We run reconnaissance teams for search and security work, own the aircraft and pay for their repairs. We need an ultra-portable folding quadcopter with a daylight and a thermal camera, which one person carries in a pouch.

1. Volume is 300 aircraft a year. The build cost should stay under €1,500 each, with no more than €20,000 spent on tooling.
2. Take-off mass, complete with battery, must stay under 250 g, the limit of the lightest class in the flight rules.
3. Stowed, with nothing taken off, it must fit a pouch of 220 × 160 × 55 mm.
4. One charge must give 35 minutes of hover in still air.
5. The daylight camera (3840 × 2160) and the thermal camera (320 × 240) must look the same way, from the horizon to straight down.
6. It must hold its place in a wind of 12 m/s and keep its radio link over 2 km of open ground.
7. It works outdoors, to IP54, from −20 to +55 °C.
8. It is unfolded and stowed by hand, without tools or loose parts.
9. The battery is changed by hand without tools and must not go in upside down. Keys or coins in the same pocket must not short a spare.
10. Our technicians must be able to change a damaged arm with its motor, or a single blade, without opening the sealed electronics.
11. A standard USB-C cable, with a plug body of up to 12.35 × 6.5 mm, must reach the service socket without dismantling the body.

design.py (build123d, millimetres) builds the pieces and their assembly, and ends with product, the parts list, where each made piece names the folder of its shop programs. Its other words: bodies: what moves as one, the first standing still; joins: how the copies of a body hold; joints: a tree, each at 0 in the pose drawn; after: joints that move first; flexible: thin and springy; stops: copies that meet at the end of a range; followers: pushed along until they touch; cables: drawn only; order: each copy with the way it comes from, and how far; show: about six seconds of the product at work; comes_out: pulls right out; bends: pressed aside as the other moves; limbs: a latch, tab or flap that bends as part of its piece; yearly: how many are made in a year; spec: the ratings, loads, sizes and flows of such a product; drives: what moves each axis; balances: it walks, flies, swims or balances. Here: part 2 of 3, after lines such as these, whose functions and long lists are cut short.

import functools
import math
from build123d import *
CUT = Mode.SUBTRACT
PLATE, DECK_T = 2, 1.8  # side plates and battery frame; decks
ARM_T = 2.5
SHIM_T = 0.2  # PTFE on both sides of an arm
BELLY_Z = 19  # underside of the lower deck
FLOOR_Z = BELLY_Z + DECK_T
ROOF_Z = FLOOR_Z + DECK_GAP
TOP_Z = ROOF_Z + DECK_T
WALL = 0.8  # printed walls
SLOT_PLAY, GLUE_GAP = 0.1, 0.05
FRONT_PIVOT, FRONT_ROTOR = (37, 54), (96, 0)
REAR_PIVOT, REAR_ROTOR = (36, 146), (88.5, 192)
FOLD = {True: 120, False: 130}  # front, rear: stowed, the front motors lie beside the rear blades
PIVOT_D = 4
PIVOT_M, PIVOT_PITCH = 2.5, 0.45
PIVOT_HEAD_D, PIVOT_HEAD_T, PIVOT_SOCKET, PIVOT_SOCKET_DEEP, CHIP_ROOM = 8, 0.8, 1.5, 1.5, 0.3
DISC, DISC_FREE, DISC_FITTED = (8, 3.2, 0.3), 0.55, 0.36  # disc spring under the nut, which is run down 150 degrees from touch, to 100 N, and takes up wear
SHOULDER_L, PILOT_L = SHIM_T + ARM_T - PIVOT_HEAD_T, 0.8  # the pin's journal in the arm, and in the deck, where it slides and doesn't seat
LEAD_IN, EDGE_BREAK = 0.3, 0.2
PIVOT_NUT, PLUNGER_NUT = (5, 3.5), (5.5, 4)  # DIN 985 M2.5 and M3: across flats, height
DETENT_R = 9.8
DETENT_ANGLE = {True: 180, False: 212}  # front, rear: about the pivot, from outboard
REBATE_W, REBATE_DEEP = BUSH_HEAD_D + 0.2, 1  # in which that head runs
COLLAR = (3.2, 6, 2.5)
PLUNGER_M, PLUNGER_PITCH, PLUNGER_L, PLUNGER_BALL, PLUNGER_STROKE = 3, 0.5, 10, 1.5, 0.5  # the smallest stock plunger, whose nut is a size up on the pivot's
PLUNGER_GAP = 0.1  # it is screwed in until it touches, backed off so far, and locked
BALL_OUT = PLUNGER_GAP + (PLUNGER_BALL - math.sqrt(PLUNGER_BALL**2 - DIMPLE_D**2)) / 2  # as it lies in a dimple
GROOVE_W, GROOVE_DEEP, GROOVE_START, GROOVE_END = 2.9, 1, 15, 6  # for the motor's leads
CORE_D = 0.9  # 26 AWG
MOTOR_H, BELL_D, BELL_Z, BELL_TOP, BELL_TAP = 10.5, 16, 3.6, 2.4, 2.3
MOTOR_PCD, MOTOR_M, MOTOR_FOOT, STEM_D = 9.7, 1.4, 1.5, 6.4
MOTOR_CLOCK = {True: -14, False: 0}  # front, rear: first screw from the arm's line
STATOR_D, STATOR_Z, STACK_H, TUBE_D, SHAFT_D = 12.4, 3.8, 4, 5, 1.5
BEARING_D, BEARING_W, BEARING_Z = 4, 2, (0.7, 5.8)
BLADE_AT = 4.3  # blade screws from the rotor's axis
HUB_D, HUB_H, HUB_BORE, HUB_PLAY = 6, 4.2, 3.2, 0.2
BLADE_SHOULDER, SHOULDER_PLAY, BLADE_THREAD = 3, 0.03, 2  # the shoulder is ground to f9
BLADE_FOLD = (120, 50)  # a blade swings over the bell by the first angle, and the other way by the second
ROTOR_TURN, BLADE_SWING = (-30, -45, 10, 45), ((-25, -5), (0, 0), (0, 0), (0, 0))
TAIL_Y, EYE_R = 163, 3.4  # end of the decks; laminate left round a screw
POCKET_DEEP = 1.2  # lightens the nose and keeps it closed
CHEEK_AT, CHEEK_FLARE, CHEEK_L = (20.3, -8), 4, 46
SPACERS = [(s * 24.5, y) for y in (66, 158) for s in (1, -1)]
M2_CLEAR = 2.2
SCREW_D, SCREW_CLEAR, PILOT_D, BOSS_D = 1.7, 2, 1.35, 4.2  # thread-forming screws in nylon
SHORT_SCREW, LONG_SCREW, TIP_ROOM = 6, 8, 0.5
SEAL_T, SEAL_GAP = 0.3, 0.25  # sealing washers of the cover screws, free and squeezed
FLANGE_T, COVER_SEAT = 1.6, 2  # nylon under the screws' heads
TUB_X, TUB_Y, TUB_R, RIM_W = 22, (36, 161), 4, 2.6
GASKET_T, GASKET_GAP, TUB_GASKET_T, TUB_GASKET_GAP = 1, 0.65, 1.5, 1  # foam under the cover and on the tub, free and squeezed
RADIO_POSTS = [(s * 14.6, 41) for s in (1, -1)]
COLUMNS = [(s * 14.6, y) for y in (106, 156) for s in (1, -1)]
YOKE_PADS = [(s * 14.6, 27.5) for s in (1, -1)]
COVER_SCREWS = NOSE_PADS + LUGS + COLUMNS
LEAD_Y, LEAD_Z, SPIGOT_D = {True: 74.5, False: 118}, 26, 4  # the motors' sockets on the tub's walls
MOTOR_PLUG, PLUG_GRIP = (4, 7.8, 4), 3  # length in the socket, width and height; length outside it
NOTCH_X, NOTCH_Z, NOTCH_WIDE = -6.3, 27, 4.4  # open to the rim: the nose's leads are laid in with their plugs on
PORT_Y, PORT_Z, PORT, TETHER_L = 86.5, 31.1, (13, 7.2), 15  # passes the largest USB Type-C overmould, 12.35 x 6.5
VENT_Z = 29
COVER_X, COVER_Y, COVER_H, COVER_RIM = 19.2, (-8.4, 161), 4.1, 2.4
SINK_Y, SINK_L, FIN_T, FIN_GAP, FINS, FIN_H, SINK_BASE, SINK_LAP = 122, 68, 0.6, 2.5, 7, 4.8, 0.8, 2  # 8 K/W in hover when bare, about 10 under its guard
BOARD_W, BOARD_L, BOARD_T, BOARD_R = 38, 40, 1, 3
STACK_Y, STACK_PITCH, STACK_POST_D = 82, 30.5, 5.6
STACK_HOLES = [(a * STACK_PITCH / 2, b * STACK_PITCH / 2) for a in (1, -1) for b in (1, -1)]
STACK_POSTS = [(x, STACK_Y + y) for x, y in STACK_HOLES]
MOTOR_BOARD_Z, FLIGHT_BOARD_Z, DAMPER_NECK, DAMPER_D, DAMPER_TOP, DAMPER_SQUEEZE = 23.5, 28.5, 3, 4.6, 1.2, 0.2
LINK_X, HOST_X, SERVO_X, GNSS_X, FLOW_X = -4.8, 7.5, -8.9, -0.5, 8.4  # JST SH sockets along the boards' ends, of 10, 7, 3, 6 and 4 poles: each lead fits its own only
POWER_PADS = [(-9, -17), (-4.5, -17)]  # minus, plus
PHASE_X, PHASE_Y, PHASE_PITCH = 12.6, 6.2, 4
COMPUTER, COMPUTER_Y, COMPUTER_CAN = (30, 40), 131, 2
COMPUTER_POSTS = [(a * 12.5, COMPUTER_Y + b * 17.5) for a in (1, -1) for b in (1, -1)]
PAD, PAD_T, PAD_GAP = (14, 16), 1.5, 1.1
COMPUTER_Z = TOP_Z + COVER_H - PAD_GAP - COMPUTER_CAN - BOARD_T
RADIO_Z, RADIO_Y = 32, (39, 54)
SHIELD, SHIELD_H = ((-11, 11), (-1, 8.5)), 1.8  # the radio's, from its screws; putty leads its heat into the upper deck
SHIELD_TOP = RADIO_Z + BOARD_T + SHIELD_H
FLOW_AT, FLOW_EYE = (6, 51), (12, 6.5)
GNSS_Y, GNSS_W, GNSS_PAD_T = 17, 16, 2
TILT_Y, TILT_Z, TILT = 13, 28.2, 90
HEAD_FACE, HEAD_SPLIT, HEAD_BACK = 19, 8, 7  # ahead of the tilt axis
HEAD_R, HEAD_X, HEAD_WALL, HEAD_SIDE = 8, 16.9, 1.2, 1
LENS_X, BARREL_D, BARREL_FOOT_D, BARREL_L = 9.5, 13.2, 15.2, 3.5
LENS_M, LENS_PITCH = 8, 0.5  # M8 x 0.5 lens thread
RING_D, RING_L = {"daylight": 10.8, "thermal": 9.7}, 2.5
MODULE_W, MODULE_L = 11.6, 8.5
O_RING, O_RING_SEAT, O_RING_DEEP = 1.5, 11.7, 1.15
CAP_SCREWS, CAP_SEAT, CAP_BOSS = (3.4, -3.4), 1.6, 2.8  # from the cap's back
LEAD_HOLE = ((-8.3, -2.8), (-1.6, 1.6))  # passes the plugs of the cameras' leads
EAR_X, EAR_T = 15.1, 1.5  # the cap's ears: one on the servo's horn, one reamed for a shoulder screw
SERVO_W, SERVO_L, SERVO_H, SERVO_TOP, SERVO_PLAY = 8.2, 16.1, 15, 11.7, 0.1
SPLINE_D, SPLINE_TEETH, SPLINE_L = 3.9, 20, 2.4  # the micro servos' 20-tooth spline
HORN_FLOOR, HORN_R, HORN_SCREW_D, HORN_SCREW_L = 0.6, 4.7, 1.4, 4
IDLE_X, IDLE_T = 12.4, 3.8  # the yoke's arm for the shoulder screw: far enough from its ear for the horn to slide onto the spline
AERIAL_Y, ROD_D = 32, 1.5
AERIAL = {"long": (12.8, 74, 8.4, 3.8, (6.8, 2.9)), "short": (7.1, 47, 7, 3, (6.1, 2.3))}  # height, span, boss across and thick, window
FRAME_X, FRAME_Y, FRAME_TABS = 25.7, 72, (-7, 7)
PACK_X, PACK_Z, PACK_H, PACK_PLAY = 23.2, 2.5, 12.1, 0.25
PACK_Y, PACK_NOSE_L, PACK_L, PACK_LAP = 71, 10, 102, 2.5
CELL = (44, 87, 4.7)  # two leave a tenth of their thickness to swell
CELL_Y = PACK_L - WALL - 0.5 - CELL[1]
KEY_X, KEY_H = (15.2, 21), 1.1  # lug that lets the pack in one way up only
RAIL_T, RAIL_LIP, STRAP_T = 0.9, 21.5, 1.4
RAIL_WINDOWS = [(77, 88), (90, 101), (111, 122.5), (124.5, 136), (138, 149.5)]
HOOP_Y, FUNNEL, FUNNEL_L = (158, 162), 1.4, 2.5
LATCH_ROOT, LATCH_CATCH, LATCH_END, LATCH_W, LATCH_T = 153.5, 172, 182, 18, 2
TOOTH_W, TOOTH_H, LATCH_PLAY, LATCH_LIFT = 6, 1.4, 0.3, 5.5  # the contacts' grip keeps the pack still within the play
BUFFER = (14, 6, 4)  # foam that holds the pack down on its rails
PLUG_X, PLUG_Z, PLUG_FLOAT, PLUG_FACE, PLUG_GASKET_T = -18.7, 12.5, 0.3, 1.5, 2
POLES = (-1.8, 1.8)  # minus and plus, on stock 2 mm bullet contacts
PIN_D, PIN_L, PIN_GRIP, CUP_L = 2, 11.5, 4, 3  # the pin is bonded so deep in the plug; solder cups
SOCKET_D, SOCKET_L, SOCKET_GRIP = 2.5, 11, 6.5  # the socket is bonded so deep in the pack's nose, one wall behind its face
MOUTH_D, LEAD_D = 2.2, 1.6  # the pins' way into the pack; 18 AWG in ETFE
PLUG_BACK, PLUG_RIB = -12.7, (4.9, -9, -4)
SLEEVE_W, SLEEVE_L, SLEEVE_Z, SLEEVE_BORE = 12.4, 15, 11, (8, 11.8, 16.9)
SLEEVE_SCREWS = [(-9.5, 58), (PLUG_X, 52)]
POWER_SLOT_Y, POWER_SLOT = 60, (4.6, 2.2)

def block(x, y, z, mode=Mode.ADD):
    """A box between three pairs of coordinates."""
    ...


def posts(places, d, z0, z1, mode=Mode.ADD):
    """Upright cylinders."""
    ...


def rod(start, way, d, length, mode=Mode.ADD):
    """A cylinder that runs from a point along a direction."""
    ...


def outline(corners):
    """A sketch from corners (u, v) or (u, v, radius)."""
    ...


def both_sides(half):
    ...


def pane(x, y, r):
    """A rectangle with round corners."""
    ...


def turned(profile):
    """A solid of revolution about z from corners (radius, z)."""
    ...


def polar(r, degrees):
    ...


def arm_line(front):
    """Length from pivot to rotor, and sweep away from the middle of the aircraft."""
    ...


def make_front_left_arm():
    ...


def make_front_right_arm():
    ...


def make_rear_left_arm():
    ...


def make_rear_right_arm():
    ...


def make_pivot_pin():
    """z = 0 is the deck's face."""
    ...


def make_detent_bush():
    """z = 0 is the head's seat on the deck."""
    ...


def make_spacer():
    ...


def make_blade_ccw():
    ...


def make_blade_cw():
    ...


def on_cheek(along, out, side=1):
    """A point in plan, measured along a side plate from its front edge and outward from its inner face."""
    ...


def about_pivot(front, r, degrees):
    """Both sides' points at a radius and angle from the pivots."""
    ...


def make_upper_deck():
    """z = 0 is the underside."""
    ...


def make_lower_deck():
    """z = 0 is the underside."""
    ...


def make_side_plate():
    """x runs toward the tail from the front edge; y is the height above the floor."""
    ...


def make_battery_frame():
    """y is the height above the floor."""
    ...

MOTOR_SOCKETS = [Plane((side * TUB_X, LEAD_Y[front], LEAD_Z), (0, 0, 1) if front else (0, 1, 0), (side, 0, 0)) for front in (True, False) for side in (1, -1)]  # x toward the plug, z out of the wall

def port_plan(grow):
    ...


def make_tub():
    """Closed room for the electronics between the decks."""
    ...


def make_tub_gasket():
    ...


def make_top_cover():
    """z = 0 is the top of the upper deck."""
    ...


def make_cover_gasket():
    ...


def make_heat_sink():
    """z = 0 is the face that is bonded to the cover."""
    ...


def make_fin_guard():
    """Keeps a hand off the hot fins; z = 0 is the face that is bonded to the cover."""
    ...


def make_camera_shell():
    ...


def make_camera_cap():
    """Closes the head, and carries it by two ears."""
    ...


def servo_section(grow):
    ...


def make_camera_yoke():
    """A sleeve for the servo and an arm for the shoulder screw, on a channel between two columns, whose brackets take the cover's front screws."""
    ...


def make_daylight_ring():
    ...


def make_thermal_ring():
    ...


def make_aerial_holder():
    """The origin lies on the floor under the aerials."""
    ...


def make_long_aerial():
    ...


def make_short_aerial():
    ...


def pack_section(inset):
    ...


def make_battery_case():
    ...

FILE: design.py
def make_battery_nose():
    """Front of the pack, with the key lug; the live contacts lie sunk in its face."""
    z, roof, r = PLUG_Z - PACK_Z, PACK_H - WALL, SOCKET_D / 2 + GLUE_GAP
    x, floor, end = (WALL - PACK_X, PLUG_X + POLES[1] + r + WALL), z - r - WALL, WALL + SOCKET_GRIP
    with BuildPart() as seat:  # of the two sockets
        block(x, (WALL, end), (floor, roof + WALL / 2))
        for pole in POLES:
            rod((PLUG_X + pole, WALL, z), (0, 1, 0), 2 * r, SOCKET_GRIP, CUT)
        chamfer(seat.edges().filter_by(GeomType.CIRCLE).group_by(Axis.Y)[-1], LEAD_IN)
    with BuildPart() as part:
        extrude(pack_section(0), PACK_NOSE_L, dir=(0, 1, 0))
        chamfer(part.faces().sort_by(Axis.Y)[0].edges(), 0.4)
        extrude(Pos(0, PACK_NOSE_L - 1, 0) * pack_section(WALL + 0.05), PACK_LAP + 1, dir=(0, 1, 0))
        chamfer(part.edges().group_by(Axis.Y)[-1], LEAD_IN)
        extrude(Pos(0, WALL, 0) * pack_section(WALL), PACK_NOSE_L - 1 - WALL, dir=(0, 1, 0), mode=CUT)
        extrude(Pos(0, PACK_NOSE_L - 1, 0) * pack_section(2 * WALL + 0.05), PACK_LAP + 1, dir=(0, 1, 0), mode=CUT)
        lug = [(0, PACK_H - 0.5), (0, PACK_H + KEY_H - 0.4), (0.4, PACK_H + KEY_H), (3, PACK_H + KEY_H), (6, PACK_H - 0.5)]
        extrude(Plane.YZ.offset(KEY_X[0]) * outline(lug), KEY_X[1] - KEY_X[0], dir=(1, 0, 0))
        add(seat.part)
        block(x, (end, PACK_NOSE_L + PACK_LAP), (floor, roof), CUT)  # room for the sockets' cups, which are then covered with epoxy
        for pole in POLES:
            rod((PLUG_X + pole, 0, z), (0, 1, 0), MOUTH_D, WALL, CUT)
    return part.part


def make_battery_cradle():
    """Two rails that guide the pack and brace the frame, the rear foot, and the latch: a finger lifts its tail off the pack's tooth. The origin is the aircraft's."""
    x, low, high = PACK_X + PACK_PLAY, PACK_Z - GLUE_GAP, PACK_Z + PACK_H + PACK_PLAY
    front, mouth, strap, beam = FRAME_Y + PLATE, HOOP_Y[1], BELLY_Z - STRAP_T, high + 0.75
    (eye_x, fore), (_, aft), out = COLUMNS[0], COLUMNS[2], x + RAIL_T
    way = lambda y, grow: Plane.XZ.offset(-y) * outline(both_sides([(x + grow, low - grow), (x + grow, high + grow)]))
    with BuildPart() as part:
        for side in (1, -1):
            block((side * RAIL_LIP, side * out), (front, mouth), (low - RAIL_T, high + RAIL_T))
            block((side * x, side * FRAME_X), (front, front + 1.2), (low - RAIL_T, strap))  # bonded to the frame
            for y in ((fore - EYE_R, fore + EYE_R), (aft - EYE_R, mouth)):
                block((side * (x - RAIL_T), side * out), y, (high, BELLY_Z))
        extrude(Plane.XZ.offset(-HOOP_Y[0]) * outline(both_sides([(FRAME_X, 0, 1.8), (FRAME_X, BELLY_Z, 1)])), mouth - HOOP_Y[0], dir=(0, 1, 0))
        block((-RAIL_LIP, RAIL_LIP), HOOP_Y, (low, BELLY_Z), CUT)
        block((-eye_x, eye_x), HOOP_Y, (low - 0.7, low), CUT)  # a swollen pack passes
        block((-out, out), (fore - EYE_R, fore + EYE_R), (strap, BELLY_Z))
        extrude(Pos(0, 0, strap) * outline(both_sides([(eye_x + 2, LATCH_ROOT - 4.5), (out, aft - EYE_R), (out, aft + EYE_R), (eye_x - EYE_R, aft + EYE_R, 2), (eye_x - EYE_R, LATCH_ROOT)])), STRAP_T)
        block((2.5 - eye_x, eye_x - 2.5), (LATCH_ROOT - 4.5, LATCH_ROOT), (beam, BELLY_Z))
        extrude(way(front, 0), mouth - front, dir=(0, 1, 0), mode=CUT)
        loft([way(mouth - FUNNEL_L, 0), way(mouth, FUNNEL)], mode=CUT)
        for y in RAIL_WINDOWS:
            extrude(Plane.YZ * pane(y, (low + 1.2, high - 1.2), 2.5), FRAME_X, both=True, mode=CUT)
        posts(COLUMNS, SCREW_CLEAR, strap, BELLY_Z, CUT)
        under = [(LATCH_ROOT, beam), (LATCH_CATCH - 7, high - 0.05), (LATCH_CATCH + 2.5, high - 0.05), (LATCH_END, high + 2.7)]
        extrude(Plane.YZ * outline([*under, *[(y, z + LATCH_T) for y, z in under[::-1]]]), LATCH_W / 2, both=True)
        fillet(part.edges().filter_by(Axis.Z).group_by(Axis.Y)[-1], 3)
        block((-TOOTH_W / 2 - 0.4, TOOTH_W / 2 + 0.4), (LATCH_CATCH - 5.5, LATCH_CATCH), (high - 1, BELLY_Z), CUT)
    return part.part


def make_socket_sleeve():
    """The battery plug floats in it, under the deck; the origin is on the floor under the middle of the plug, at the pack's face."""
    (wide, low, high), (rib, *rib_y) = SLEEVE_BORE, PLUG_RIB
    (ax, ay), (_, by) = screws = [(x - PLUG_X, y - PACK_Y) for x, y in SLEEVE_SCREWS]
    with BuildPart() as part:
        extrude(Plane.XZ.offset(LATCH_PLAY) * pane((-SLEEVE_W / 2, SLEEVE_W / 2), (SLEEVE_Z, BELLY_Z), 0.7), SLEEVE_L - LATCH_PLAY)
        extrude(Pos(0, 0, BELLY_Z - FLANGE_T) * outline([(-3, by - 2.3, 2), (3, by - 2.3, 2), (ax + 2.3, ay - 1.5, 2), (ax + 2.3, ay + 2.5, 2), (4, ay + 5), (-3, ay + 5)]), FLANGE_T)
        block((-wide / 2, wide / 2), (-SLEEVE_L, 0), (low, high), CUT)
        block((-wide / 2, wide / 2), (1.6 - SLEEVE_L, 0), (low, BELLY_Z), CUT)  # the plug drops in from above with its leads on
        block((-wide / 2 - 0.6, wide / 2 + 0.6), (-PLUG_FACE - 1 - PLUG_FLOAT, 0), (SLEEVE_Z, BELLY_Z), CUT)
        block((-wide / 2, wide / 2), (-PLUG_FACE - PIN_GRIP - 2, 0), (SLEEVE_Z, low), CUT)  # room for the pins' seats and leads
        block((-rib - PLUG_FLOAT, rib + PLUG_FLOAT), (rib_y[0], rib_y[1] + PLUG_FLOAT), (low, BELLY_Z), CUT)  # grooves that take its push and pull
        posts(screws, SCREW_CLEAR, high, BELLY_Z, CUT)
    return part.part


def make_battery_plug():
    """A frame that carries the aircraft's two pins and leaves their leads room to bend; the origin is the sleeve's."""
    (wide, low, _), (rib, *rib_y), r = SLEEVE_BORE, PLUG_RIB, PIN_D / 2 + GLUE_GAP
    x, z, seat, back = wide / 2 - PLUG_FLOAT, (low + PLUG_FLOAT, BELLY_Z - PLUG_FLOAT), (PLUG_Z - r - WALL, PLUG_Z + r + WALL), -PLUG_FACE - PIN_GRIP - WALL
    with BuildPart() as part:
        block((-rib, rib), rib_y, z)
        chamfer(part.edges().filter_by(Axis.X).group_by(Axis.Z)[0], LEAD_IN)
        block((-x, x), (PLUG_BACK, -PLUG_FACE), z)
        block((WALL - x, x - WALL), (PLUG_BACK + WALL, -PLUG_FACE - WALL), z, CUT)
        block((-x, x), (back, -PLUG_FACE), seat)
        block((-x - 0.5, x + 0.5), (-PLUG_FACE - 1, -PLUG_FACE), seat)
        block((-2, 2), (PLUG_BACK - 0.5, PLUG_BACK), (low + 0.7, low + 2.8))
        for pole in POLES:
            rod((pole, -PLUG_FACE, PLUG_Z), (0, -1, 0), 2 * r, PIN_GRIP, CUT)
            rod((pole, back, PLUG_Z), (0, 1, 0), LEAD_D + 0.2, WALL, CUT)
        chamfer(part.edges().filter_by(GeomType.CIRCLE).group_by(Axis.Y)[-1], LEAD_IN)
    return part.part


def make_plug_gasket():
    """Seals round the pins against the pack's face."""
    with BuildPart() as part:
        extrude(pane((-4.2, 4.2), (-2, 2), 0.5), PLUG_GASKET_T)
        posts([(pole, 0) for pole in POLES], PIN_D, 0, PLUG_GASKET_T, CUT)
    return part.part


# ================================================================ boards, bare
def stack_board(hole):
    with BuildPart() as part:
        extrude(pane((-BOARD_W / 2, BOARD_W / 2), (-BOARD_L / 2, BOARD_L / 2), BOARD_R), BOARD_T)
        posts(STACK_HOLES, hole, 0, BOARD_T, CUT)
    return part.part


def make_motor_board():
    return stack_board(M2_CLEAR)


def make_flight_board():
    return stack_board(DAMPER_NECK)


# ================================================================ bought parts
def make_motor_base():
    """z = 0 is the mounting face."""
    holes = [polar(MOTOR_PCD / 2, a) for a in (0, 120, 240)]
    with BuildPart() as part:
        with BuildSketch():
            Circle(STEM_D / 2 + 0.6)
            with PolarLocations(MOTOR_PCD / 4, 3):
                SlotCenterToCenter(MOTOR_PCD / 2, 3.2)
        extrude(amount=MOTOR_FOOT)
        posts([(0, 0)], STEM_D, 0, BELL_Z)
        posts([(0, 0)], TUBE_D, 0, BEARING_Z[1] + BEARING_W)
        posts([(0, 0)], BEARING_D - 0.6, 0, MOTOR_H, CUT)
        posts([(0, 0)], BEARING_D, 0, BEARING_Z[0] + BEARING_W, CUT)
        posts([(0, 0)], BEARING_D, BEARING_Z[1], MOTOR_H, CUT)
        posts(holes, MOTOR_M, 0, MOTOR_FOOT, CUT)
    return part.part


def make_motor_stator():
    """Nine wound teeth."""
    with BuildPart() as part:
        posts([(0, 0)], STATOR_D, STATOR_Z, STATOR_Z + STACK_H)
        posts([(0, 0)], STATOR_D - 1.4, BELL_Z, STATOR_Z + STACK_H + 0.15)
        with PolarLocations(STATOR_D / 2, 9):
            Box(5.4, 0.6, 2 * MOTOR_H, mode=CUT)
        posts([(0, 0)], TUBE_D, 0, MOTOR_H, CUT)
    return part.part


def make_motor_bearing():
    with BuildPart() as part:
        posts([(0, 0)], BEARING_D, 0, BEARING_W)
        posts([(0, 0)], SHAFT_D + 0.04, 0, BEARING_W, CUT)
    return part.part


def make_motor_bell():
    """Bell with twelve magnets, its shaft and the shaft's clip."""
    with BuildPart() as part:
        posts([(0, 0)], BELL_D, BELL_Z, MOTOR_H)
        chamfer(part.edges().filter_by(GeomType.CIRCLE), 0.2)
        posts([(0, 0)], BELL_D - 1.2, BELL_Z, MOTOR_H - BELL_TOP, CUT)
        with Locations((0, 0, STATOR_Z + STACK_H / 2)), PolarLocations(STATOR_D / 2 + 0.75, 12):
            Box(1.1, 2.6, STACK_H)
        with BuildSketch(Plane.XY.offset(MOTOR_H)):
            with Locations(*[Location(polar(5, a), a) for a in (62, 118, 242, 298)]):
                RectangleRounded(3, 3.2, 1)  # air windows
        extrude(amount=-BELL_TOP, mode=CUT)
        posts([(BLADE_AT, 0), (-BLADE_AT, 0)], 2, MOTOR_H - BELL_TAP, MOTOR_H, CUT)
        posts([(0, 0)], SHAFT_D, 0.1, MOTOR_H)
        posts([(0, 0)], 2.8, 0.35, BEARING_Z[0] - 0.03)
        posts([(0, 0)], 2.4, BEARING_Z[1] + BEARING_W + 0.03, MOTOR_H)
    return part.part


def socket_screw(profile, top, key, deep):
    with BuildPart() as part:
        add(turned(profile))
        with BuildSketch(Plane.XY.offset(top)):
            RegularPolygon(key / 2, 6, major_radius=False)
        extrude(amount=-deep, mode=CUT)
    return part.part


def pan_screw(profile, top, span):
    with BuildPart() as part:
        add(turned(profile))
        with Locations((0, 0, top)), PolarLocations(0, 2, angular_range=180):
            Box(span, span / 4, span, mode=CUT)
    return part.part


def make_motor_screw():
    return socket_screw([(0, -4), (0.55, -4), (0.7, -3.85), (0.7, 0), (1.3, 0), (1.3, 1.4, 0.15), (0, 1.4)], 1.4, 1.3, 0.9)


def make_blade_screw():
    """z = 0 is the shoulder that seats on the bell."""
    head, r = HUB_H + HUB_PLAY, (BLADE_SHOULDER - SHOULDER_PLAY) / 2
    return socket_screw([(0, -BLADE_THREAD), (0.8, -BLADE_THREAD), (1, 0.2 - BLADE_THREAD), (1, 0), (r, 0), (r, head), (2.4, head), (2.4, head + 0.6, 0.4), (0, head + 0.6)], head + 0.6, 1.5, 1.5)


def make_deck_screw():
    return socket_screw([(0, -6), (0.8, -6), (1, -5.8), (1, -1.24), (2.24, 0), (0, 0)], 0, 1.3, 0.9)


def make_stack_screw():
    return pan_screw([(0, -10), (0.75, -10), (1, -9.75), (1, 0), (2, 0), (2, 0.7), (1.2, 1.6), (0, 1.6)], 1.6, 1.9)


def tapping_screw(length, d=SCREW_D):
    r, high = 0.94 * d, 0.83 * d
    return pan_screw([(0, -length), (0.15, -length), (d / 2, 0.8 * d - length), (d / 2, 0), (r, 0), (r, 0.47 * d), (0.65 * d, high), (0, high)], high, r)


def make_horn_screw():
    return tapping_screw(HORN_SCREW_L, HORN_SCREW_D)


def make_short_screw():
    return tapping_screw(SHORT_SCREW)


def make_long_screw():
    return tapping_screw(LONG_SCREW)


def lock_nut(m, flats, high):
    r = flats / 2
    with BuildPart() as part:
        with BuildSketch():
            RegularPolygon(r, 6, major_radius=False)
        extrude(amount=high)
        add(turned([(m / 2, 0), (r, 0), (1.16 * r, 0.25), (1.16 * r, high - 1.2), (r - 0.1, high - 0.9), (r - 0.1, high, 0.5), (m / 2, high)]), mode=Mode.INTERSECT)
    return part.part


def make_pivot_nut():
    return lock_nut(PIVOT_M, *PIVOT_NUT)


def make_plunger_nut():
    return lock_nut(PLUNGER_M, *PLUNGER_NUT)


def washer(bore, outside, thick):
    return turned([(bore / 2, 0), (outside / 2, 0), (outside / 2, thick), (bore / 2, thick)])


def make_collar():
    return washer(*COLLAR)


def make_disc_spring():
    """At its free height, whose middle is z = 0; its inner edge points to -z."""
    outside, bore, thick = DISC
    half = DISC_FREE / 2
    return turned([(bore / 2, -half), (outside / 2, half - thick), (outside / 2, half), (bore / 2, thick - half)])


def make_thrust_shim():
    return washer(PIVOT_D + 0.1, 10, SHIM_T)


def make_head_washer():
    return washer(PIVOT_D + 0.1, PIVOT_HEAD_D, SHIM_T)


def make_sealing_washer():
    return washer(SCREW_D, 3.2, SEAL_T)


def make_insert():
    return turned([(1, -3), (1.5, -3), (1.5, 0), (1, 0)])


def make_plunger_body():
    """z = 0 is the nose; the ball stands out toward -z."""
    r, out = PLUNGER_BALL / 2, PLUNGER_M / 2
    return socket_screw([(r - 0.02, 0), (out - 0.2, 0), (out, 0.2), (out, PLUNGER_L - 0.2), (out - 0.2, PLUNGER_L), (0, PLUNGER_L), (0, 6), (r + 0.04, 6), (r + 0.04, 0.07), (r - 0.02, 0.07)], PLUNGER_L, 1.5, 1.5)


def make_plunger_ball():
    with BuildPart() as part:
        with Locations((0, 0, PLUNGER_BALL / 2 - BALL_OUT)):
            Sphere(PLUNGER_BALL / 2)
    return part.part


def make_motor_socket():
    """z = 0 lies on the tub's wall, and the plug comes from +x. A rib in its mouth is the key."""
    (deep, wide, high), mouth = MOTOR_PLUG, PLUG_GRIP
    with BuildPart() as part:
        extrude(pane((-deep, mouth), (-wide / 2, wide / 2), 0.6), high)
        block((mouth - deep, mouth), (0.7 - wide / 2, wide / 2 - 0.7), (0.7, high - 0.7), CUT)
        block((mouth - deep, mouth), (1.4, 2.2), (0.7, 1.2))
        block((0.2, 1.6), (-1.1, 1.1), (high - 0.7, high), CUT)  # window for the plug's barb
        posts([(0, 0)], SPIGOT_D, -WALL, 0)
    return part.part


def make_motor_plug():
    """The origin is its socket's."""
    (deep, wide, high), mouth = MOTOR_PLUG, PLUG_GRIP
    with BuildPart() as part:
        block((mouth - deep + 0.1, mouth), (0.75 - wide / 2, wide / 2 - 0.75), (0.75, high - 0.75))
        chamfer(part.faces().sort_by(Axis.X)[0].edges(), LEAD_IN)
        block((mouth - deep, mouth), (1.35, 2.25), (0.7, 1.25), CUT)
        extrude(Plane.XZ * outline([(0.3, high - 0.75), (1.55, high - 0.75), (1.55, high - 0.35), (1.3, high - 0.35)]), 1, both=True)
        extrude(Pos(0, 0, 0.2) * pane((mouth, mouth + PLUG_GRIP), (-wide / 2, wide / 2), 0.6), high - 0.2)
    return part.part


def make_lead_potting():
    """Sealant that fills the slot round the battery leads; z = 0 is the tub's underside."""
    with BuildPart() as part:
        with BuildSketch():
            SlotOverall(*POWER_SLOT)
        extrude(amount=WALL)
    return part.part


def make_nose_potting():
    """Sealant that fills the tub's notch round the nose's leads; the origin is the middle of the notch's outer lower edge."""
    with BuildPart() as part:
        block((-NOTCH_WIDE / 2, NOTCH_WIDE / 2), (0, RIM_W), (0, ROOF_Z - TUB_GASKET_GAP - NOTCH_Z))
    return part.part


def make_camera_potting():
    """Sealant that fills the cap's hole round the cameras' leads; the origin is the cap's."""
    with BuildPart() as part:
        block(LEAD_HOLE[0], (-HEAD_SPLIT, -HEAD_BACK), LEAD_HOLE[1])
    return part.part


def make_board_damper():
    """z = 0 stands on the motor board; the flight board sits in its neck."""
    neck, r = FLIGHT_BOARD_Z - MOTOR_BOARD_Z - BOARD_T, DAMPER_D / 2
    top = neck + BOARD_T + DAMPER_TOP
    return turned([(1, 0), (r, 0), (r, neck), (DAMPER_NECK / 2, neck), (DAMPER_NECK / 2, neck + BOARD_T), (r, neck + BOARD_T), (r, top), (1, top)])


def make_port_plug():
    """With a tab to pull it by, and a tether whose stud stays in the wall."""
    with BuildPart() as part:
        extrude(port_plan(0.9), 0.8, dir=(1, 0, 0))
        extrude(port_plan(0), WALL, dir=(-1, 0, 0))
        extrude(Plane.YZ.offset(-WALL) * pane((-PORT[0] / 2 - 0.35, PORT[0] / 2 + 0.35), (-PORT[1] / 2 - 0.35, PORT[1] / 2), 1), 0.4, dir=(-1, 0, 0))
        extrude(Plane.YZ * pane((1 - PORT[0] / 2, PORT[0] / 2 - 1), (1 - PORT[1] / 2, PORT[1] / 2 - 1), 1), WALL + 0.4, dir=(-1, 0, 0), mode=CUT)
        extrude(outline([(0, -5), (4.3, -5, 1.5), (4.3, 2, 1.5), (0, 2)]), 0.6, both=True)
        extrude(Plane.YZ * pane((PORT[0] / 2, TETHER_L + 1.8), (-1.8, 1.8), 1.7), 0.6, dir=(1, 0, 0))
        add(Location((0, TETHER_L, 0), (0, -90, 0)) * turned([(0, 0), (1, 0), (1, WALL), (1.5, WALL), (0.6, WALL + 1.2), (0, WALL + 1.2)]))
    return part.part


def make_vent_patch():
    return turned([(0, 0), (3, 0), (3, 0.2), (0, 0.2)])


def make_o_ring():
    with BuildPart() as part:
        Torus((LENS_M + O_RING) / 2, O_RING / 2)
    return part.part


def camera(mouth):
    """z = 0 is the shoulder behind the threaded lens barrel."""
    tip = BARREL_L + HEAD_WALL - 0.4
    with BuildPart() as part:
        extrude(pane(*[(-MODULE_W / 2, MODULE_W / 2)] * 2, 1), MODULE_L, dir=(0, 0, -1))
        add(turned([(0, 0), (LENS_M / 2, 0), (LENS_M / 2, tip), *[(r, tip - deep) for r, deep in mouth]]))
        block((-3, 3), (-2.6, 1), (-MODULE_L - 0.9, -MODULE_L))  # micro-coaxial plug
    return part.part


def make_daylight_camera():
    return camera([(3.8, 0), (3.8, 1), (0, 1)])


def make_daylight_lens():
    seat = BARREL_L + HEAD_WALL - 1.4
    return turned([(0, seat), (3.8, seat), (3.8, seat + 0.7), (2.7, seat + 0.3), (1.3, seat + 1, 3), (0, seat + 1)])


def make_thermal_camera():
    return camera([(3.85, 0), (2.8, 1), (2.4, 1), (2.4, 1.8), (0, 1.8)])


def make_thermal_lens():
    seat = BARREL_L + HEAD_WALL - 2.2
    return turned([(0, seat), (2.4, seat), (2.4, seat + 0.7), (1.2, seat + 1.2, 3), (0, seat + 1.2)])


def make_servo_case():
    """A servo without lugs, made to be bonded; the output's axis is x."""
    with BuildPart() as part:
        extrude(Pos(SERVO_TOP, 0, 0) * servo_section(0), SERVO_H, dir=(-1, 0, 0))
        rod((SERVO_TOP, 0, 0), (-1, 0, 0), 4.06, 3, CUT)
    return part.part


def spline():
    """Its section where it enters the horn."""
    return Plane.YZ.offset(EAR_X - HORN_FLOOR - SPLINE_L) * outline([polar(SPLINE_D / 2 - 0.2 * (k % 2), k * 180 / SPLINE_TEETH) for k in range(2 * SPLINE_TEETH)])


def make_servo_output():
    tip = EAR_X - HORN_FLOOR
    with BuildPart() as part:
        rod((tip - SPLINE_L, 0, 0), (-1, 0, 0), 4, tip - SPLINE_L - SERVO_TOP + 2.95)
        extrude(spline(), SPLINE_L, dir=(1, 0, 0))
        rod((tip, 0, 0), (-1, 0, 0), MOTOR_M, 3, CUT)
    return part.part


def make_servo_horn():
    with BuildPart() as part:
        rod((EAR_X, 0, 0), (-1, 0, 0), SPLINE_D + 1.9, HORN_FLOOR + SPLINE_L)
        extrude(Plane.YZ.offset(EAR_X) * pane((-HORN_R - 1.8, 0), (-1.8, 1.8), 1.7), 2.2, dir=(-1, 0, 0))
        extrude(spline(), SPLINE_L, dir=(1, 0, 0), mode=CUT)
        rod((EAR_X, 0, 0), (-1, 0, 0), MOTOR_M + 0.2, HORN_FLOOR, CUT)
        rod((EAR_X, -HORN_R, 0), (-1, 0, 0), 1.1, 3, CUT)
    return part.part


def make_computer():
    w, l = (v / 2 for v in COMPUTER)
    with BuildPart() as part:
        extrude(pane((-w, w), (-l, l), 2), BOARD_T)
        posts([(x, y - COMPUTER_Y) for x, y in COMPUTER_POSTS], SCREW_CLEAR, 0, BOARD_T, CUT)
        block((-10, 10), (-12, 12), (BOARD_T, BOARD_T + COMPUTER_CAN))  # shield over processor and memory
        block((-9, 9), (-4, 14), (-1.2, 0))
        for x, half in ((-7.5, 2), (-3, 2), (2, 2), (HOST_X, 2.5)):
            block((x - half, x + half), (-l, 4 - l), (-2, 0))  # sockets: both cameras, radio, flight board
    return part.part


def make_thermal_pad():
    with BuildPart() as part:
        block(*[(-v / 2, v / 2) for v in PAD], (0, PAD_T))
    return part.part


def make_radio():
    """The origin lies between its two screws."""
    front, back = (y - RADIO_POSTS[0][1] for y in RADIO_Y)
    with BuildPart() as part:
        extrude(pane((-17, 17), (front, back), 1.5), BOARD_T)
        posts([(x, 0) for x, _ in RADIO_POSTS], SCREW_CLEAR, 0, BOARD_T, CUT)
        block(*SHIELD, (BOARD_T, BOARD_T + SHIELD_H))
        block((0, 5), (back - 3.5, back), (BOARD_T, BOARD_T + 2))  # data socket
        posts([(-2.5, 7), (2.5, 7)], 2.6, -2, 0)  # U.FL sockets with their plugs
    return part.part


def make_radio_putty():
    """As the upper deck spreads it."""
    with BuildPart() as part:
        block(*SHIELD, (0, ROOF_Z - SHIELD_TOP))
    return part.part

def make_flow_sensor():
    """z = 0 lies on the tub's floor."""
    w, l = (v / 2 for v in FLOW_EYE)
    with BuildPart() as part:
        extrude(pane((-w - 2.5, w + 2.5), (-l - 2, l + 2), 1), BOARD_T)
        block((-w, w), (-l, l), (-2.4, 0))
        posts([(-2.6, 0)], 4.4, -2.4, -2.1, CUT)  # lens
        posts([(2.2, 0), (4.4, 0)], 1.4, -2.4, -2.1, CUT)  # range finder's two eyes
        block((-1, 5), (0, 4), (BOARD_T, BOARD_T + 2.9))  # socket
    return part.part


def make_gnss_receiver():
    w = GNSS_W / 2
    with BuildPart() as part:
        block((-w, w), (-w, w), (0, 2.6))
        extrude(Pos(0, 0, 2.6) * pane((0.5 - w, w - 0.5), (0.5 - w, w - 0.5), 1.5), 4)  # ceramic patch
        block((-4, 4), (w, w + 3), (0, 2.6))  # socket
    return part.part


def make_gnss_pad():
    with BuildPart() as part:
        block(*[(-GNSS_W / 2, GNSS_W / 2)] * 2, (0, GNSS_PAD_T))
    return part.part


def make_cell():
    with BuildPart() as part:
        extrude(Plane.XZ * pane((-CELL[0] / 2, CELL[0] / 2), (0, CELL[2]), 1), CELL[1])
    return part.part


def make_protection_board():
    with BuildPart() as part:
        block((-18, 18), (-4, 4), (0, BOARD_T))
        for x in (-10, -3, 4, 11):
            block((x - 2, x + 2), (-2, 2), (BOARD_T, BOARD_T + 1))
    return part.part


def make_pack_buffer():
    """z = 0 sticks to the cradle's strap."""
    w, l, t = BUFFER
    with BuildPart() as part:
        extrude(Plane.YZ * outline([(-l / 2, 0), (-l / 2, -t, 1), (l / 2, -t, 3), (l / 2, 0)]), w / 2, both=True)
    return part.part


def make_plug_contact():
    """A pin slit into four fingers, as they stand free; z = 0 is the end of its solder cup."""
    r, crown = PIN_D / 2, PIN_D / 2 + 0.04
    with BuildPart() as part:
        add(turned([(0.7, 0), (r, 0), (r, PIN_L - 3), (crown, PIN_L - 1.5), (crown, PIN_L, r), (0, PIN_L), (0, CUP_L), (0.7, CUP_L)]))
        with Locations((0, 0, PIN_L)), PolarLocations(0, 2, angular_range=180):
            Box(2 * PIN_D, 0.4, 11, mode=CUT)
    return part.part


def make_socket_contact():
    """y = 0 is its mouth; the solder cup is open downward."""
    r, cup = SOCKET_D / 2, SOCKET_L - CUP_L
    with BuildPart() as part:
        add(Rot(-90, 0, 0) * turned([(PIN_D / 2 + 0.1, 0), (r, 0), (r, SOCKET_L), (0.8, SOCKET_L), (0.8, cup), (0, cup), (0, cup - 1), (PIN_D / 2, cup - 1), (PIN_D / 2, 0.2)]))
        block((-r, r), (cup + 0.5, SOCKET_L), (-r, -0.3), CUT)
    return part.part


# ================================================================ places
CORNERS = [(front, side) for front in (True, False) for side in (1, -1)]
CORNER_NAMES = ["front left", "front right", "rear left", "rear right"]
HANDS = (-1, 1, 1, -1)  # 1 turns anticlockwise seen from above


def fold_place(front, side, r=0, degrees=0):
    """On the deck's face toward the arm, z pointing into the deck."""
    x, y = about_pivot(front, r, degrees)[side < 0]
    return Location((x, y, TOP_Z), (180, 0, 0)) if front else Location((x, y, BELLY_Z))


def arm_place(front, side):
    sweep = arm_line(front)[1]
    return fold_place(front, side) * Location((0, 0, -SHIM_T), (0, 0, sweep if side > 0 else 180 - sweep))


def motor_place(front, side):
    return arm_place(front, side) * Location((arm_line(front)[0], 0, 0), (0, 0, side * MOTOR_CLOCK[front]))


def bell_place(k):
    front = CORNERS[k][0]
    return Pos(motor_place(*CORNERS[k]).position) * Rot(0, 0, ROTOR_TURN[k]) * Rot(180 * front, 0, 0)


def blade_place(k, half):
    hub = (bell_place(k) * Pos(0, 0, MOTOR_H + (HUB_H + HUB_PLAY) / 2)).position
    return Pos(hub) * Rot(0, 0, ROTOR_TURN[k] + 180 * half) * Location((BLADE_AT, 0, 0), BLADE_SWING[k][half])


def detent_place(front, side):
    return fold_place(front, side, DETENT_R, DETENT_ANGLE[front])


def cheek_place(side):
    x, y = on_cheek(0, 0 if side > 0 else PLATE, side)
    return Pos(x, y, 0) * Rot(0, 0, 90 - side * CHEEK_FLARE) * Rot(90, 0, 0)


def facing(at, way):
    return Plane(at, z_dir=way).location


UP, DOWN, LEFT, RIGHT, AHEAD, ASTERN = (0, 0, 1), (0, 0, -1), (1, 0, 0), (-1, 0, 0), (0, -1, 0), (0, 1, 0)
HEAD = Pos(0, TILT_Y, TILT_Z)
LENSES = [HEAD * Location((side * LENS_X, HEAD_WALL - HEAD_FACE, 0), (90, 0, 0)) for side in (-1, 1)]
RING_SEAT = Pos(0, 0, HEAD_WALL + BARREL_L - RING_L - 0.1)
PACK, PLUNGER_NOSE = Pos(0, PACK_Y, PACK_Z), Pos(0, 0, PLUNGER_GAP - REBATE_DEEP - SHIM_T)
GNSS_Z = TOP_Z - POCKET_DEEP + GNSS_PAD_T

if __name__ == "__main__":
    base, stator, bearing, bell = make_motor_base(), make_motor_stator(), make_motor_bearing(), make_motor_bell()
    short, long, motor_screw, blade_screw, deck_screw, stack_screw = make_short_screw(), make_long_screw(), make_motor_screw(), make_blade_screw(), make_deck_screw(), make_stack_screw()
    pin, disc, shim, head_washer, pivot_nut = make_pivot_pin(), make_disc_spring(), make_thrust_shim(), make_head_washer(), make_pivot_nut()
    bush, collar, plunger, ball, plunger_nut = make_detent_bush(), make_collar(), make_plunger_body(), make_plunger_ball(), make_plunger_nut()
    cheek, spacer, motor_socket, motor_plug, damper, insert = make_side_plate(), make_spacer(), make_motor_socket(), make_motor_plug(), make_board_damper(), make_insert()
    o_ring, seal, bullet, contact, cell = make_o_ring(), make_sealing_washer(), make_plug_contact(), make_socket_contact(), make_cell()
    assembly = Compound(children=[
        Pos(0, 0, BELLY_Z) * make_lower_deck(),  # Lower deck-1
        Pos(0, 0, ROOF_Z) * make_upper_deck(),  # Upper deck-1
        *[cheek_place(side) * cheek for side in (1, -1)],  # Side plate
        Location((0, FRAME_Y + PLATE, 0), (90, 0, 0)) * make_battery_frame(),  # Battery frame-1
        make_battery_cradle(),  # Battery cradle-1
        Pos(0, COLUMNS[0][1], BELLY_Z - STRAP_T) * make_pack_buffer(),  # Pack buffer-1
        *[Pos(x, y, FLOOR_Z) * spacer for x, y in SPACERS],  # Spacer
        *[facing((x, y, z), way) * deck_screw for z, way in ((BELLY_Z, DOWN), (TOP_Z, UP)) for x, y in SPACERS],  # Deck screw
        arm_place(True, 1) * make_front_left_arm(),  # Front left arm-1
        arm_place(True, -1) * make_front_right_arm(),  # Front right arm-1
        arm_place(False, 1) * make_rear_left_arm(),  # Rear left arm-1
        arm_place(False, -1) * make_rear_right_arm(),  # Rear right arm-1
        *[fold_place(*c) * pin for c in CORNERS],  # Pivot pin
        *[fold_place(*c) * Pos(0, 0, -SHIM_T) * shim for c in CORNERS],  # Thrust shim
        *[fold_place(*c) * Pos(0, 0, -SHOULDER_L) * head_washer for c in CORNERS],  # Head washer
        *[fold_place(*c) * facing((0, 0, DECK_T - DISC_FITTED / 2), DOWN) * disc for c in CORNERS],  # Disc spring
        *[fold_place(*c) * Pos(0, 0, DECK_T) * pivot_nut for c in CORNERS],  # Pivot nut
        *[detent_place(*c) * bush for c in CORNERS],  # Detent bush
        *[detent_place(*c) * Pos(0, 0, DECK_T) * collar for c in CORNERS],  # Plunger collar
        *[detent_place(*c) * PLUNGER_NOSE * plunger for c in CORNERS],  # Plunger body
        *[detent_place(*c) * PLUNGER_NOSE * ball for c in CORNERS],  # Plunger ball
        *[detent_place(*c) * Pos(0, 0, DECK_T + COLLAR[2]) * plunger_nut for c in CORNERS],  # Plunger nut
        *[motor_place(*c) * base for c in CORNERS],  # Motor base
        *[motor_place(*c) * stator for c in CORNERS],  # Motor stator
        *[motor_place(*c) * Pos(0, 0, z) * bearing for c in CORNERS for z in BEARING_Z],  # Motor bearing
        *[bell_place(k) * bell for k in range(4)],  # Motor bell
        *[motor_place(*c) * Location((*polar(MOTOR_PCD / 2, a), -ARM_T), (180, 0, 0)) * motor_screw for c in CORNERS for a in (0, 120, 240)],  # Motor screw
        *[blade_place(k, half) * make_blade_ccw() for k in range(4) if HANDS[k] > 0 for half in (0, 1)],  # Propeller blade CCW
        *[blade_place(k, half) * make_blade_cw() for k in range(4) if HANDS[k] < 0 for half in (0, 1)],  # Propeller blade CW
        *[bell_place(k) * Pos(x, 0, MOTOR_H) * blade_screw for k in range(4) for x in (BLADE_AT, -BLADE_AT)],  # Blade screw
        Pos(0, 0, FLOOR_Z) * make_tub(),  # Electronics tub-1
        *[facing((x, y, BELLY_Z), DOWN) * short for x, y in RADIO_POSTS],  # Tub screw
        *[facing((x, y, BELLY_Z - STRAP_T), DOWN) * long for x, y in COLUMNS],  # Cradle screw
        *[wall.location * motor_socket for wall in MOTOR_SOCKETS],  # Motor socket
        *[wall.location * motor_plug for wall in MOTOR_SOCKETS],  # Motor plug
        Pos(NOTCH_X, TUB_Y[0], NOTCH_Z) * make_nose_potting(),  # Nose potting-1
        Pos(PLUG_X, POWER_SLOT_Y, FLOOR_Z) * make_lead_potting(),  # Lead potting-1
        Pos(TUB_X, PORT_Y, PORT_Z) * make_port_plug(),  # Port plug-1
        facing((0, TUB_Y[1], VENT_Z), ASTERN) * make_vent_patch(),  # Vent patch-1
        Pos(0, 0, ROOF_Z - (TUB_GASKET_T + TUB_GASKET_GAP) / 2) * make_tub_gasket(),  # Tub gasket-1
        *[Pos(x, y, MOTOR_BOARD_Z) * insert for x, y in STACK_POSTS],  # Insert
        Pos(0, STACK_Y, MOTOR_BOARD_Z) * make_motor_board(),  # Motor board-1
        *[Pos(x, y, MOTOR_BOARD_Z + BOARD_T) * damper for x, y in STACK_POSTS],  # Board damper
        Pos(0, STACK_Y, FLIGHT_BOARD_Z) * make_flight_board(),  # Flight board-1
        *[Pos(x, y, FLIGHT_BOARD_Z + BOARD_T + DAMPER_TOP - DAMPER_SQUEEZE) * stack_screw for x, y in STACK_POSTS],  # Stack screw
        Pos(0, COMPUTER_Y, COMPUTER_Z) * make_computer(),  # Vision computer-1
        *[Pos(x, y, COMPUTER_Z + BOARD_T) * short for x, y in COMPUTER_POSTS],  # Computer screw
        Pos(0, COMPUTER_Y, COMPUTER_Z + BOARD_T + COMPUTER_CAN) * make_thermal_pad(),  # Thermal pad-1
        Pos(0, RADIO_POSTS[0][1], RADIO_Z) * make_radio(),  # Radio-1
        *[Pos(x, y, RADIO_Z + BOARD_T) * short for x, y in RADIO_POSTS],  # Radio screw
        Pos(0, RADIO_POSTS[0][1], SHIELD_TOP) * make_radio_putty(),  # Radio putty-1
        Pos(*FLOW_AT, FLOOR_Z + WALL) * make_flow_sensor(),  # Flow sensor-1
        Pos(0, GNSS_Y, GNSS_Z - GNSS_PAD_T) * make_gnss_pad(),  # Receiver pad-1
        Pos(0, GNSS_Y, GNSS_Z) * make_gnss_receiver(),  # Satellite receiver-1
        Pos(0, 0, TOP_Z - (GASKET_T - GASKET_GAP) / 2) * make_cover_gasket(),  # Cover gasket-1
        Pos(0, 0, TOP_Z) * make_top_cover(),  # Top cover-1
        Pos(0, SINK_Y, TOP_Z + COVER_H) * make_heat_sink(),  # Heat sink-1
        Pos(0, SINK_Y, TOP_Z + COVER_H) * make_fin_guard(),  # Fin guard-1
        *[Pos(x, y, TOP_Z + COVER_SEAT + (SEAL_GAP - SEAL_T) / 2) * seal for x, y in COVER_SCREWS],  # Sealing washer
        *[Pos(x, y, TOP_Z + COVER_SEAT + SEAL_GAP) * long for x, y in COVER_SCREWS],  # Cover screw
        HEAD * make_camera_yoke(),  # Camera yoke-1
        *[facing((x, y, BELLY_Z - FLANGE_T), DOWN) * long for x, y in YOKE_PADS],  # Yoke screw
        HEAD * facing((-IDLE_X, 0, 0), RIGHT) * insert,  # Yoke insert-1
        HEAD * facing((-IDLE_X, 0, 0), RIGHT) * blade_screw,  # Tilt screw-1
        HEAD * make_servo_case(),  # Servo case-1
        HEAD * make_servo_output(),  # Servo output-1
        HEAD * make_servo_horn(),  # Servo horn-1
        HEAD * facing((EAR_X + EAR_T, 0, 0), LEFT) * motor_screw,  # Spline screw-1
        HEAD * facing((EAR_X + EAR_T, -HORN_R, 0), LEFT) * make_horn_screw(),  # Horn screw-1
        HEAD * make_camera_shell(),  # Camera shell-1
        HEAD * make_camera_cap(),  # Camera cap-1
        *[HEAD * facing((0, -HEAD_BACK - CAP_SEAT, z), ASTERN) * short for z in CAP_SCREWS],  # Cap screw
        HEAD * make_camera_potting(),  # Camera potting-1
        *[place * Pos(0, 0, O_RING_DEEP / 2) * o_ring for place in LENSES],  # Lens seal
        LENSES[0] * make_daylight_camera(),  # Daylight camera-1
        LENSES[0] * make_daylight_lens(),  # Daylight lens-1
        LENSES[0] * RING_SEAT * make_daylight_ring(),  # Daylight ring-1
        LENSES[1] * make_thermal_camera(),  # Thermal camera-1
        LENSES[1] * make_thermal_lens(),  # Thermal lens-1
        LENSES[1] * RING_SEAT * make_thermal_ring(),  # Thermal ring-1
        Pos(0, AERIAL_Y, 0) * make_aerial_holder(),  # Aerial holder-1
        Pos(0, AERIAL_Y, AERIAL["long"][0]) * make_long_aerial(),  # Long aerial-1
        Pos(0, AERIAL_Y, AERIAL["short"][0]) * make_short_aerial(),  # Short aerial-1
        Pos(PLUG_X, PACK_Y, 0) * make_socket_sleeve(),  # Socket sleeve-1
        Pos(PLUG_X, PACK_Y, 0) * make_battery_plug(),  # Battery plug-1
        *[Location((PLUG_X + pole, PACK_Y - PLUG_FACE - PIN_GRIP, PLUG_Z), (-90, 0, 0)) * bullet for pole in POLES],  # Plug contact
        Location((PLUG_X, PACK_Y - PLUG_FACE, PLUG_Z), (-90, 0, 0)) * make_plug_gasket(),  # Plug gasket-1
        *[facing((x, y, BELLY_Z - FLANGE_T), DOWN) * long for x, y in SLEEVE_SCREWS],  # Sleeve screw
        PACK * make_battery_case(),  # Battery case-1
        PACK * make_battery_nose(),  # Battery nose-1
        *[PACK * Pos(0, CELL_Y + CELL[1], WALL + k * CELL[2]) * cell for k in (0, 1)],  # Cell
        PACK * Pos(0, PACK_NOSE_L / 2, WALL) * make_protection_board(),  # Protection board-1
        *[Pos(PLUG_X + pole, PACK_Y + WALL, PLUG_Z) * contact for pole in POLES],  # Socket contact
    ])

# ================================================================ product
CARBON = {"material": "phenolic laminate", "finish": "#2e2f31 plastic"}
NYLON = {"material": "PA12", "finish": "#3c3d3f plastic"}
BLACK_ALUMINIUM = {"material": "aluminium 6061-T6", "finish": "black anodised"}
MOTOR = "brushless outrunner motor 1204, 2800 KV, 2S, 6 A, sensorless"
SERVO_NAME = "sealed sub-micro servo 2.4 g without lugs, IP67, metal gears, 20-tooth spline, 5 V, with potentiometer, 0.04 N m"
PLUNGER = "ball plunger M3 x 10, socket, stainless, reinforced spring, 5 to 7 N"
BULLET = "gold-plated, 30 A peak, 15 A lasting, solder cup for 18 AWG"
DAYLIGHT, THERMAL = "daylight camera module 3840 x 2160, M8 lens, 0.4 W", "thermal camera core 320 x 240, M8 lens, 0.5 W"
ARMS = [f"{name.capitalize()} arm-1" for name in CORNER_NAMES]
BLADES = [[f"Propeller blade {'CCW' if HANDS[k] > 0 else 'CW'}-{2 * HANDS[:k].count(HANDS[k]) + half}" for half in (1, 2)] for k in range(4)]


def copies(name, first, last=None):
    return [f"{name}-{n}" for n in range(first, (last or first) + 1)]


def thread(male, d, pitch, start, end):
    return {"male": male, "d": d, "pitch": pitch, "from": list(start), "to": list(end)}


def point(place, at=(0, 0, 0)):
    return [round(v, 3) for v in (place * Pos(at)).position]


def put(what, way, travel=20):
    return {"put": [what] if isinstance(what, str) else what, "from": list(way), "travel": travel}


def poured(what):
    return {"put": what, "in_place": "poured"}


def blade_joint(k, half, swing):
    """The joint's value at which a blade stands so many degrees ahead of straight."""
    return swing - HANDS[k] * BLADE_SWING[k][half]


def blade_swings(k):
    way = 1 if CORNERS[k][0] else -1
    return -way * BLADE_FOLD[0], way * BLADE_FOLD[1]


def stowed(k):
    """Rotor and blade angles at which both blades lie along their arm."""
    (front, side), name, swings = CORNERS[k], CORNER_NAMES[k], blade_swings(k)
    along = 90 + side * (60 if front else 124)
    turn = (HANDS[k] * (along - ROTOR_TURN[k]) - swings[0]) % 360
    return {f"{name} rotor": turn, **{f"{name} blade {letter}": blade_joint(k, half, swings[half]) for half, letter in enumerate("ab")}}


def corner_bodies(k):
    name, n = CORNER_NAMES[k], k + 1
    return {f"{name} arm": [ARMS[k], f"Motor base-{n}", f"Motor stator-{n}", *copies("Motor bearing", 2 * n - 1, 2 * n), *copies("Motor screw", 3 * n - 2, 3 * n)],
            f"{name} rotor": [f"Motor bell-{n}", *copies("Blade screw", 2 * n - 1, 2 * n)],
            f"{name} blade a": [BLADES[k][0]], f"{name} blade b": [BLADES[k][1]], f"{name} ball": [f"Plunger ball-{n}"]}


def corner_joints(k):
    (front, side), name, spin = CORNERS[k], CORNER_NAMES[k], [0, 0, HANDS[k]]
    return [{"name": f"{name} fold", "type": "hinge", "on": "body", "moves": f"{name} arm", "at": point(arm_place(front, side)), "axis": [0, 0, side if front else -side], "range": [0, FOLD[front]],
             "after": stowed(k), "holds_by": [f"Head washer-{k + 1}", ARMS[k]]},
            {"name": f"{name} detent", "type": "slide", "on": "body", "moves": f"{name} ball", "at": point(detent_place(front, side)), "axis": list(DOWN if front else UP), "range": [round(BALL_OUT - PLUNGER_STROKE, 3), round(BALL_OUT, 3)]},
            {"name": f"{name} rotor", "type": "hinge", "on": f"{name} arm", "moves": f"{name} rotor", "at": point(bell_place(k), (0, 0, STATOR_Z)), "axis": spin},
            *[{"name": f"{name} blade {letter}", "type": "hinge", "on": f"{name} rotor", "moves": f"{name} blade {letter}", "at": point(blade_place(k, half)), "axis": spin,
               "range": sorted(blade_joint(k, half, swing) for swing in blade_swings(k)), "holds_by": "load"} for half, letter in enumerate("ab")]]  # a blade hangs free until the rotor flings it out


def arm_steps(k):
    """An arm gets its motor, goes onto its ear, and is pinned."""
    n, (inward, outward) = k + 1, (DOWN, UP) if CORNERS[k][0] else (UP, DOWN)
    motor = [f"Motor base-{n}", f"Motor stator-{n}", f"Motor bell-{n}", *copies("Motor bearing", 2 * n - 1, 2 * n)]
    return [put(f"Detent bush-{n}", outward), put(f"Thrust shim-{n}", outward),
            {"group": CORNER_NAMES[k], "steps": [{"put": [ARMS[k]]}, put(motor, inward), put(copies("Motor screw", 3 * n - 2, 3 * n), outward)]}, put("@" + CORNER_NAMES[k], outward, 30),
            put(f"Head washer-{n}", outward), put(f"Pivot pin-{n}", outward), put(f"Disc spring-{n}", inward), put(f"Pivot nut-{n}", inward),
            put([f"Plunger body-{n}", f"Plunger ball-{n}"], inward), put(f"Plunger collar-{n}", inward), put(f"Plunger nut-{n}", inward)]


def lead(d, finish, *points):
    """Points are (place, direction) on the body, or (body's name, place, direction)."""
    return {"d": d, "finish": finish, "through": [[p[0] if len(p) == 3 else "body", list(p[-2]), list(p[-1])] for p in points]}


def loom(count, pitch, cable):
    """So many cores side by side along one cable's way."""
    cores, across = [{**cable, "through": []} for _ in range(count)], Vector(LEFT)
    for body, at, way in cable["through"]:
        level = Vector(way).cross(Vector(UP))
        if level.length > 0.3:
            across = level.normalized() * math.copysign(1, level.dot(across))
        for k, core in enumerate(cores):
            core["through"].append([body, [round(v, 3) for v in Vector(at) + across * pitch * (k - (count - 1) / 2)], way])
    return cores


def motor_leads(k):
    """Bedded in sealant along the arm's groove, then free round the ear, with slack for the fold, to their plug."""
    (front, side), on = CORNERS[k], f"{CORNER_NAMES[k]} arm"
    place, length, ahead = arm_place(front, side), arm_line(front)[0], 1 if front else -1
    inward = [a - b for a, b in zip(point(place), point(place, (1, 0, 0)))]
    px, py = FRONT_PIVOT if front else REAR_PIVOT
    deck, sunk, (x, y, z) = (ROOF_Z if front else BELLY_Z) + DECK_T / 2, 0.5 - GROOVE_DEEP, point(MOTOR_SOCKETS[k].location, (2 * PLUG_GRIP, 0, MOTOR_PLUG[2] / 2))
    if front:
        way = [((side * (px - 2), y - 4.5, deck), (-side, 0.5, 0)), ((x + side * 4, y, z + 4.4), (-side, 0, -0.3)), ((x, y, z), DOWN)]
    else:
        way = [((side * (px - 4), py - 12.5, deck + 0.2), (-side, -0.2, 0)), ((x + side * 1.2, y + 6, z - 3.4), (-side * 0.6, -0.8, 0.7)), ((x, y, z), AHEAD)]
    return loom(3, CORE_D + 0.02, lead(CORE_D, "black rubber", (on, point(place, (length - 3.8, 0, 0.8)), inward), (on, point(place, (length - 13, 0, sunk)), inward), (on, point(place, (GROOVE_START + 9, 0, sunk)), inward),
                                       (on, point(place, (GROOVE_START + 2, 0, 0.6)), inward), ((side * (px + 10), py + ahead * 3, deck), (-side * 0.25, ahead, 0)), *way))


def socket_leads(k):
    """From a socket's poles 1, 2 and 3, by colour, to the motor board's pads A, B and C; they are soldered before the flight board goes in."""
    (front, side), over = CORNERS[k], FLIGHT_BOARD_Z - 1.3
    y, ahead = LEAD_Y[front], 1 if front else -1
    along = [] if front else [((side * 17.2, y - 4, LEAD_Z), AHEAD), ((side * 19.3, COLUMNS[0][1], LEAD_Z), AHEAD), ((side * 19.3, STACK_POSTS[0][1] - 0.5, over - 0.4), AHEAD)]
    cores = loom(3, CORE_D + 0.02, lead(CORE_D, "", ((side * (TUB_X - WALL), y, LEAD_Z), (-side, 0, 0)), *along))
    for n, core in enumerate(sorted(cores, key=lambda c: c["through"][-1][1][1] if front else -side * c["through"][-1][1][0])):
        pad = STACK_Y - ahead * PHASE_Y + (n - 1) * PHASE_PITCH
        core["through"] += [["body", [side * (PHASE_X + 3.2), pad - ahead * (0.4 + 0.5 * n if front else 1.4), over], [-side, ahead * (0.3 * n if front else 0.9), 0]], ["body", [side * PHASE_X, pad, MOTOR_BOARD_Z + BOARD_T], [-side * 0.4, 0, -1]]]
        core["finish"] = ("red rubber", "yellow rubber", "blue rubber")[::side][n]
    return cores


def camera_lead(k):
    """It leaves the cap toward the tilt axis and passes through it, so that its length hardly changes."""
    x, z, back = NOTCH_X + 1.1 * k - 0.9, NOTCH_Z + 1.9, HEAD_WALL - HEAD_FACE + MODULE_L
    start = [("head", point(HEAD, (x, back + 0.9, 0)), ASTERN)] if k == 0 else [("head", point(HEAD, (LENS_X - 3, back + 0.6, 0)), RIGHT), ("head", point(HEAD, (-1.6, back + 0.5, 0)), RIGHT)]
    return lead(1, "black rubber", *start, ("head", point(HEAD, (x + 1.1 * k, 0.6 - HEAD_BACK, 0)), (-0.5 * k, 1, 0)), ((x, TILT_Y + 5, z), ASTERN), ((x, TUB_Y[0] + 3, z), ASTERN),
                ((x, RADIO_Y[1] - 3, 30), (0, 1, 0.3)), ((x, 64, 34.4), ASTERN), ((-7.5 + 4.5 * k, 100, 34.4), ASTERN), ((-7.5 + 4.5 * k, COMPUTER_Y - COMPUTER[1] / 2, COMPUTER_Z - 1), ASTERN))


def aerial_lead(k):
    """It loops round the holder and rises through the deck's window."""
    x, z, gate = -9.2 - k, AERIAL[("long", "short")[k]][0], NOTCH_X + k - 0.5
    return lead(0.8, "black rubber", ((0, AERIAL_Y + 5.8, z), ASTERN), ((x / 2, AERIAL_Y + 10 + k, z + 1 + 2 * k), (-1, 0, 0.3)), ((x, AERIAL_Y + 5, 16.2), (0, -1, 0.4)), ((x, AERIAL_Y + 0.4, FLOOR_Z + 1), UP),
                ((x + 0.6, AERIAL_Y - 0.2, NOTCH_Z + 1), (0.3, 0, 1)), ((gate, TUB_Y[0], NOTCH_Z + 4.4), ASTERN), ((gate, TUB_Y[0] + 3, NOTCH_Z + 4.2), ASTERN), ((5 * k - 2.5, RADIO_POSTS[0][1] + 5.7, RADIO_Z - 1.4), ASTERN))


def battery_lead(k):
    """It is threaded up through deck and tub and soldered."""
    x, (px, py) = PLUG_X - 1 + 2 * k, POWER_PADS[k]
    return lead(LEAD_D, ("black rubber", "red rubber")[k], ((PLUG_X + POLES[k], PACK_Y - PLUG_FACE - PIN_GRIP, PLUG_Z), AHEAD), ((x, POWER_SLOT_Y, BELLY_Z - PLUG_FLOAT), UP), ((x, POWER_SLOT_Y, FLOOR_Z + WALL), UP),
                ((x + 5.6, POWER_SLOT_Y + 2.4 - k * 2, 27.4 - k * 0.3), (1, 0.4 - k * 0.2, 0)), ((px, STACK_Y + py, MOTOR_BOARD_Z + BOARD_T + 0.9), (1, 0.6, -0.6 + k * 0.3)))
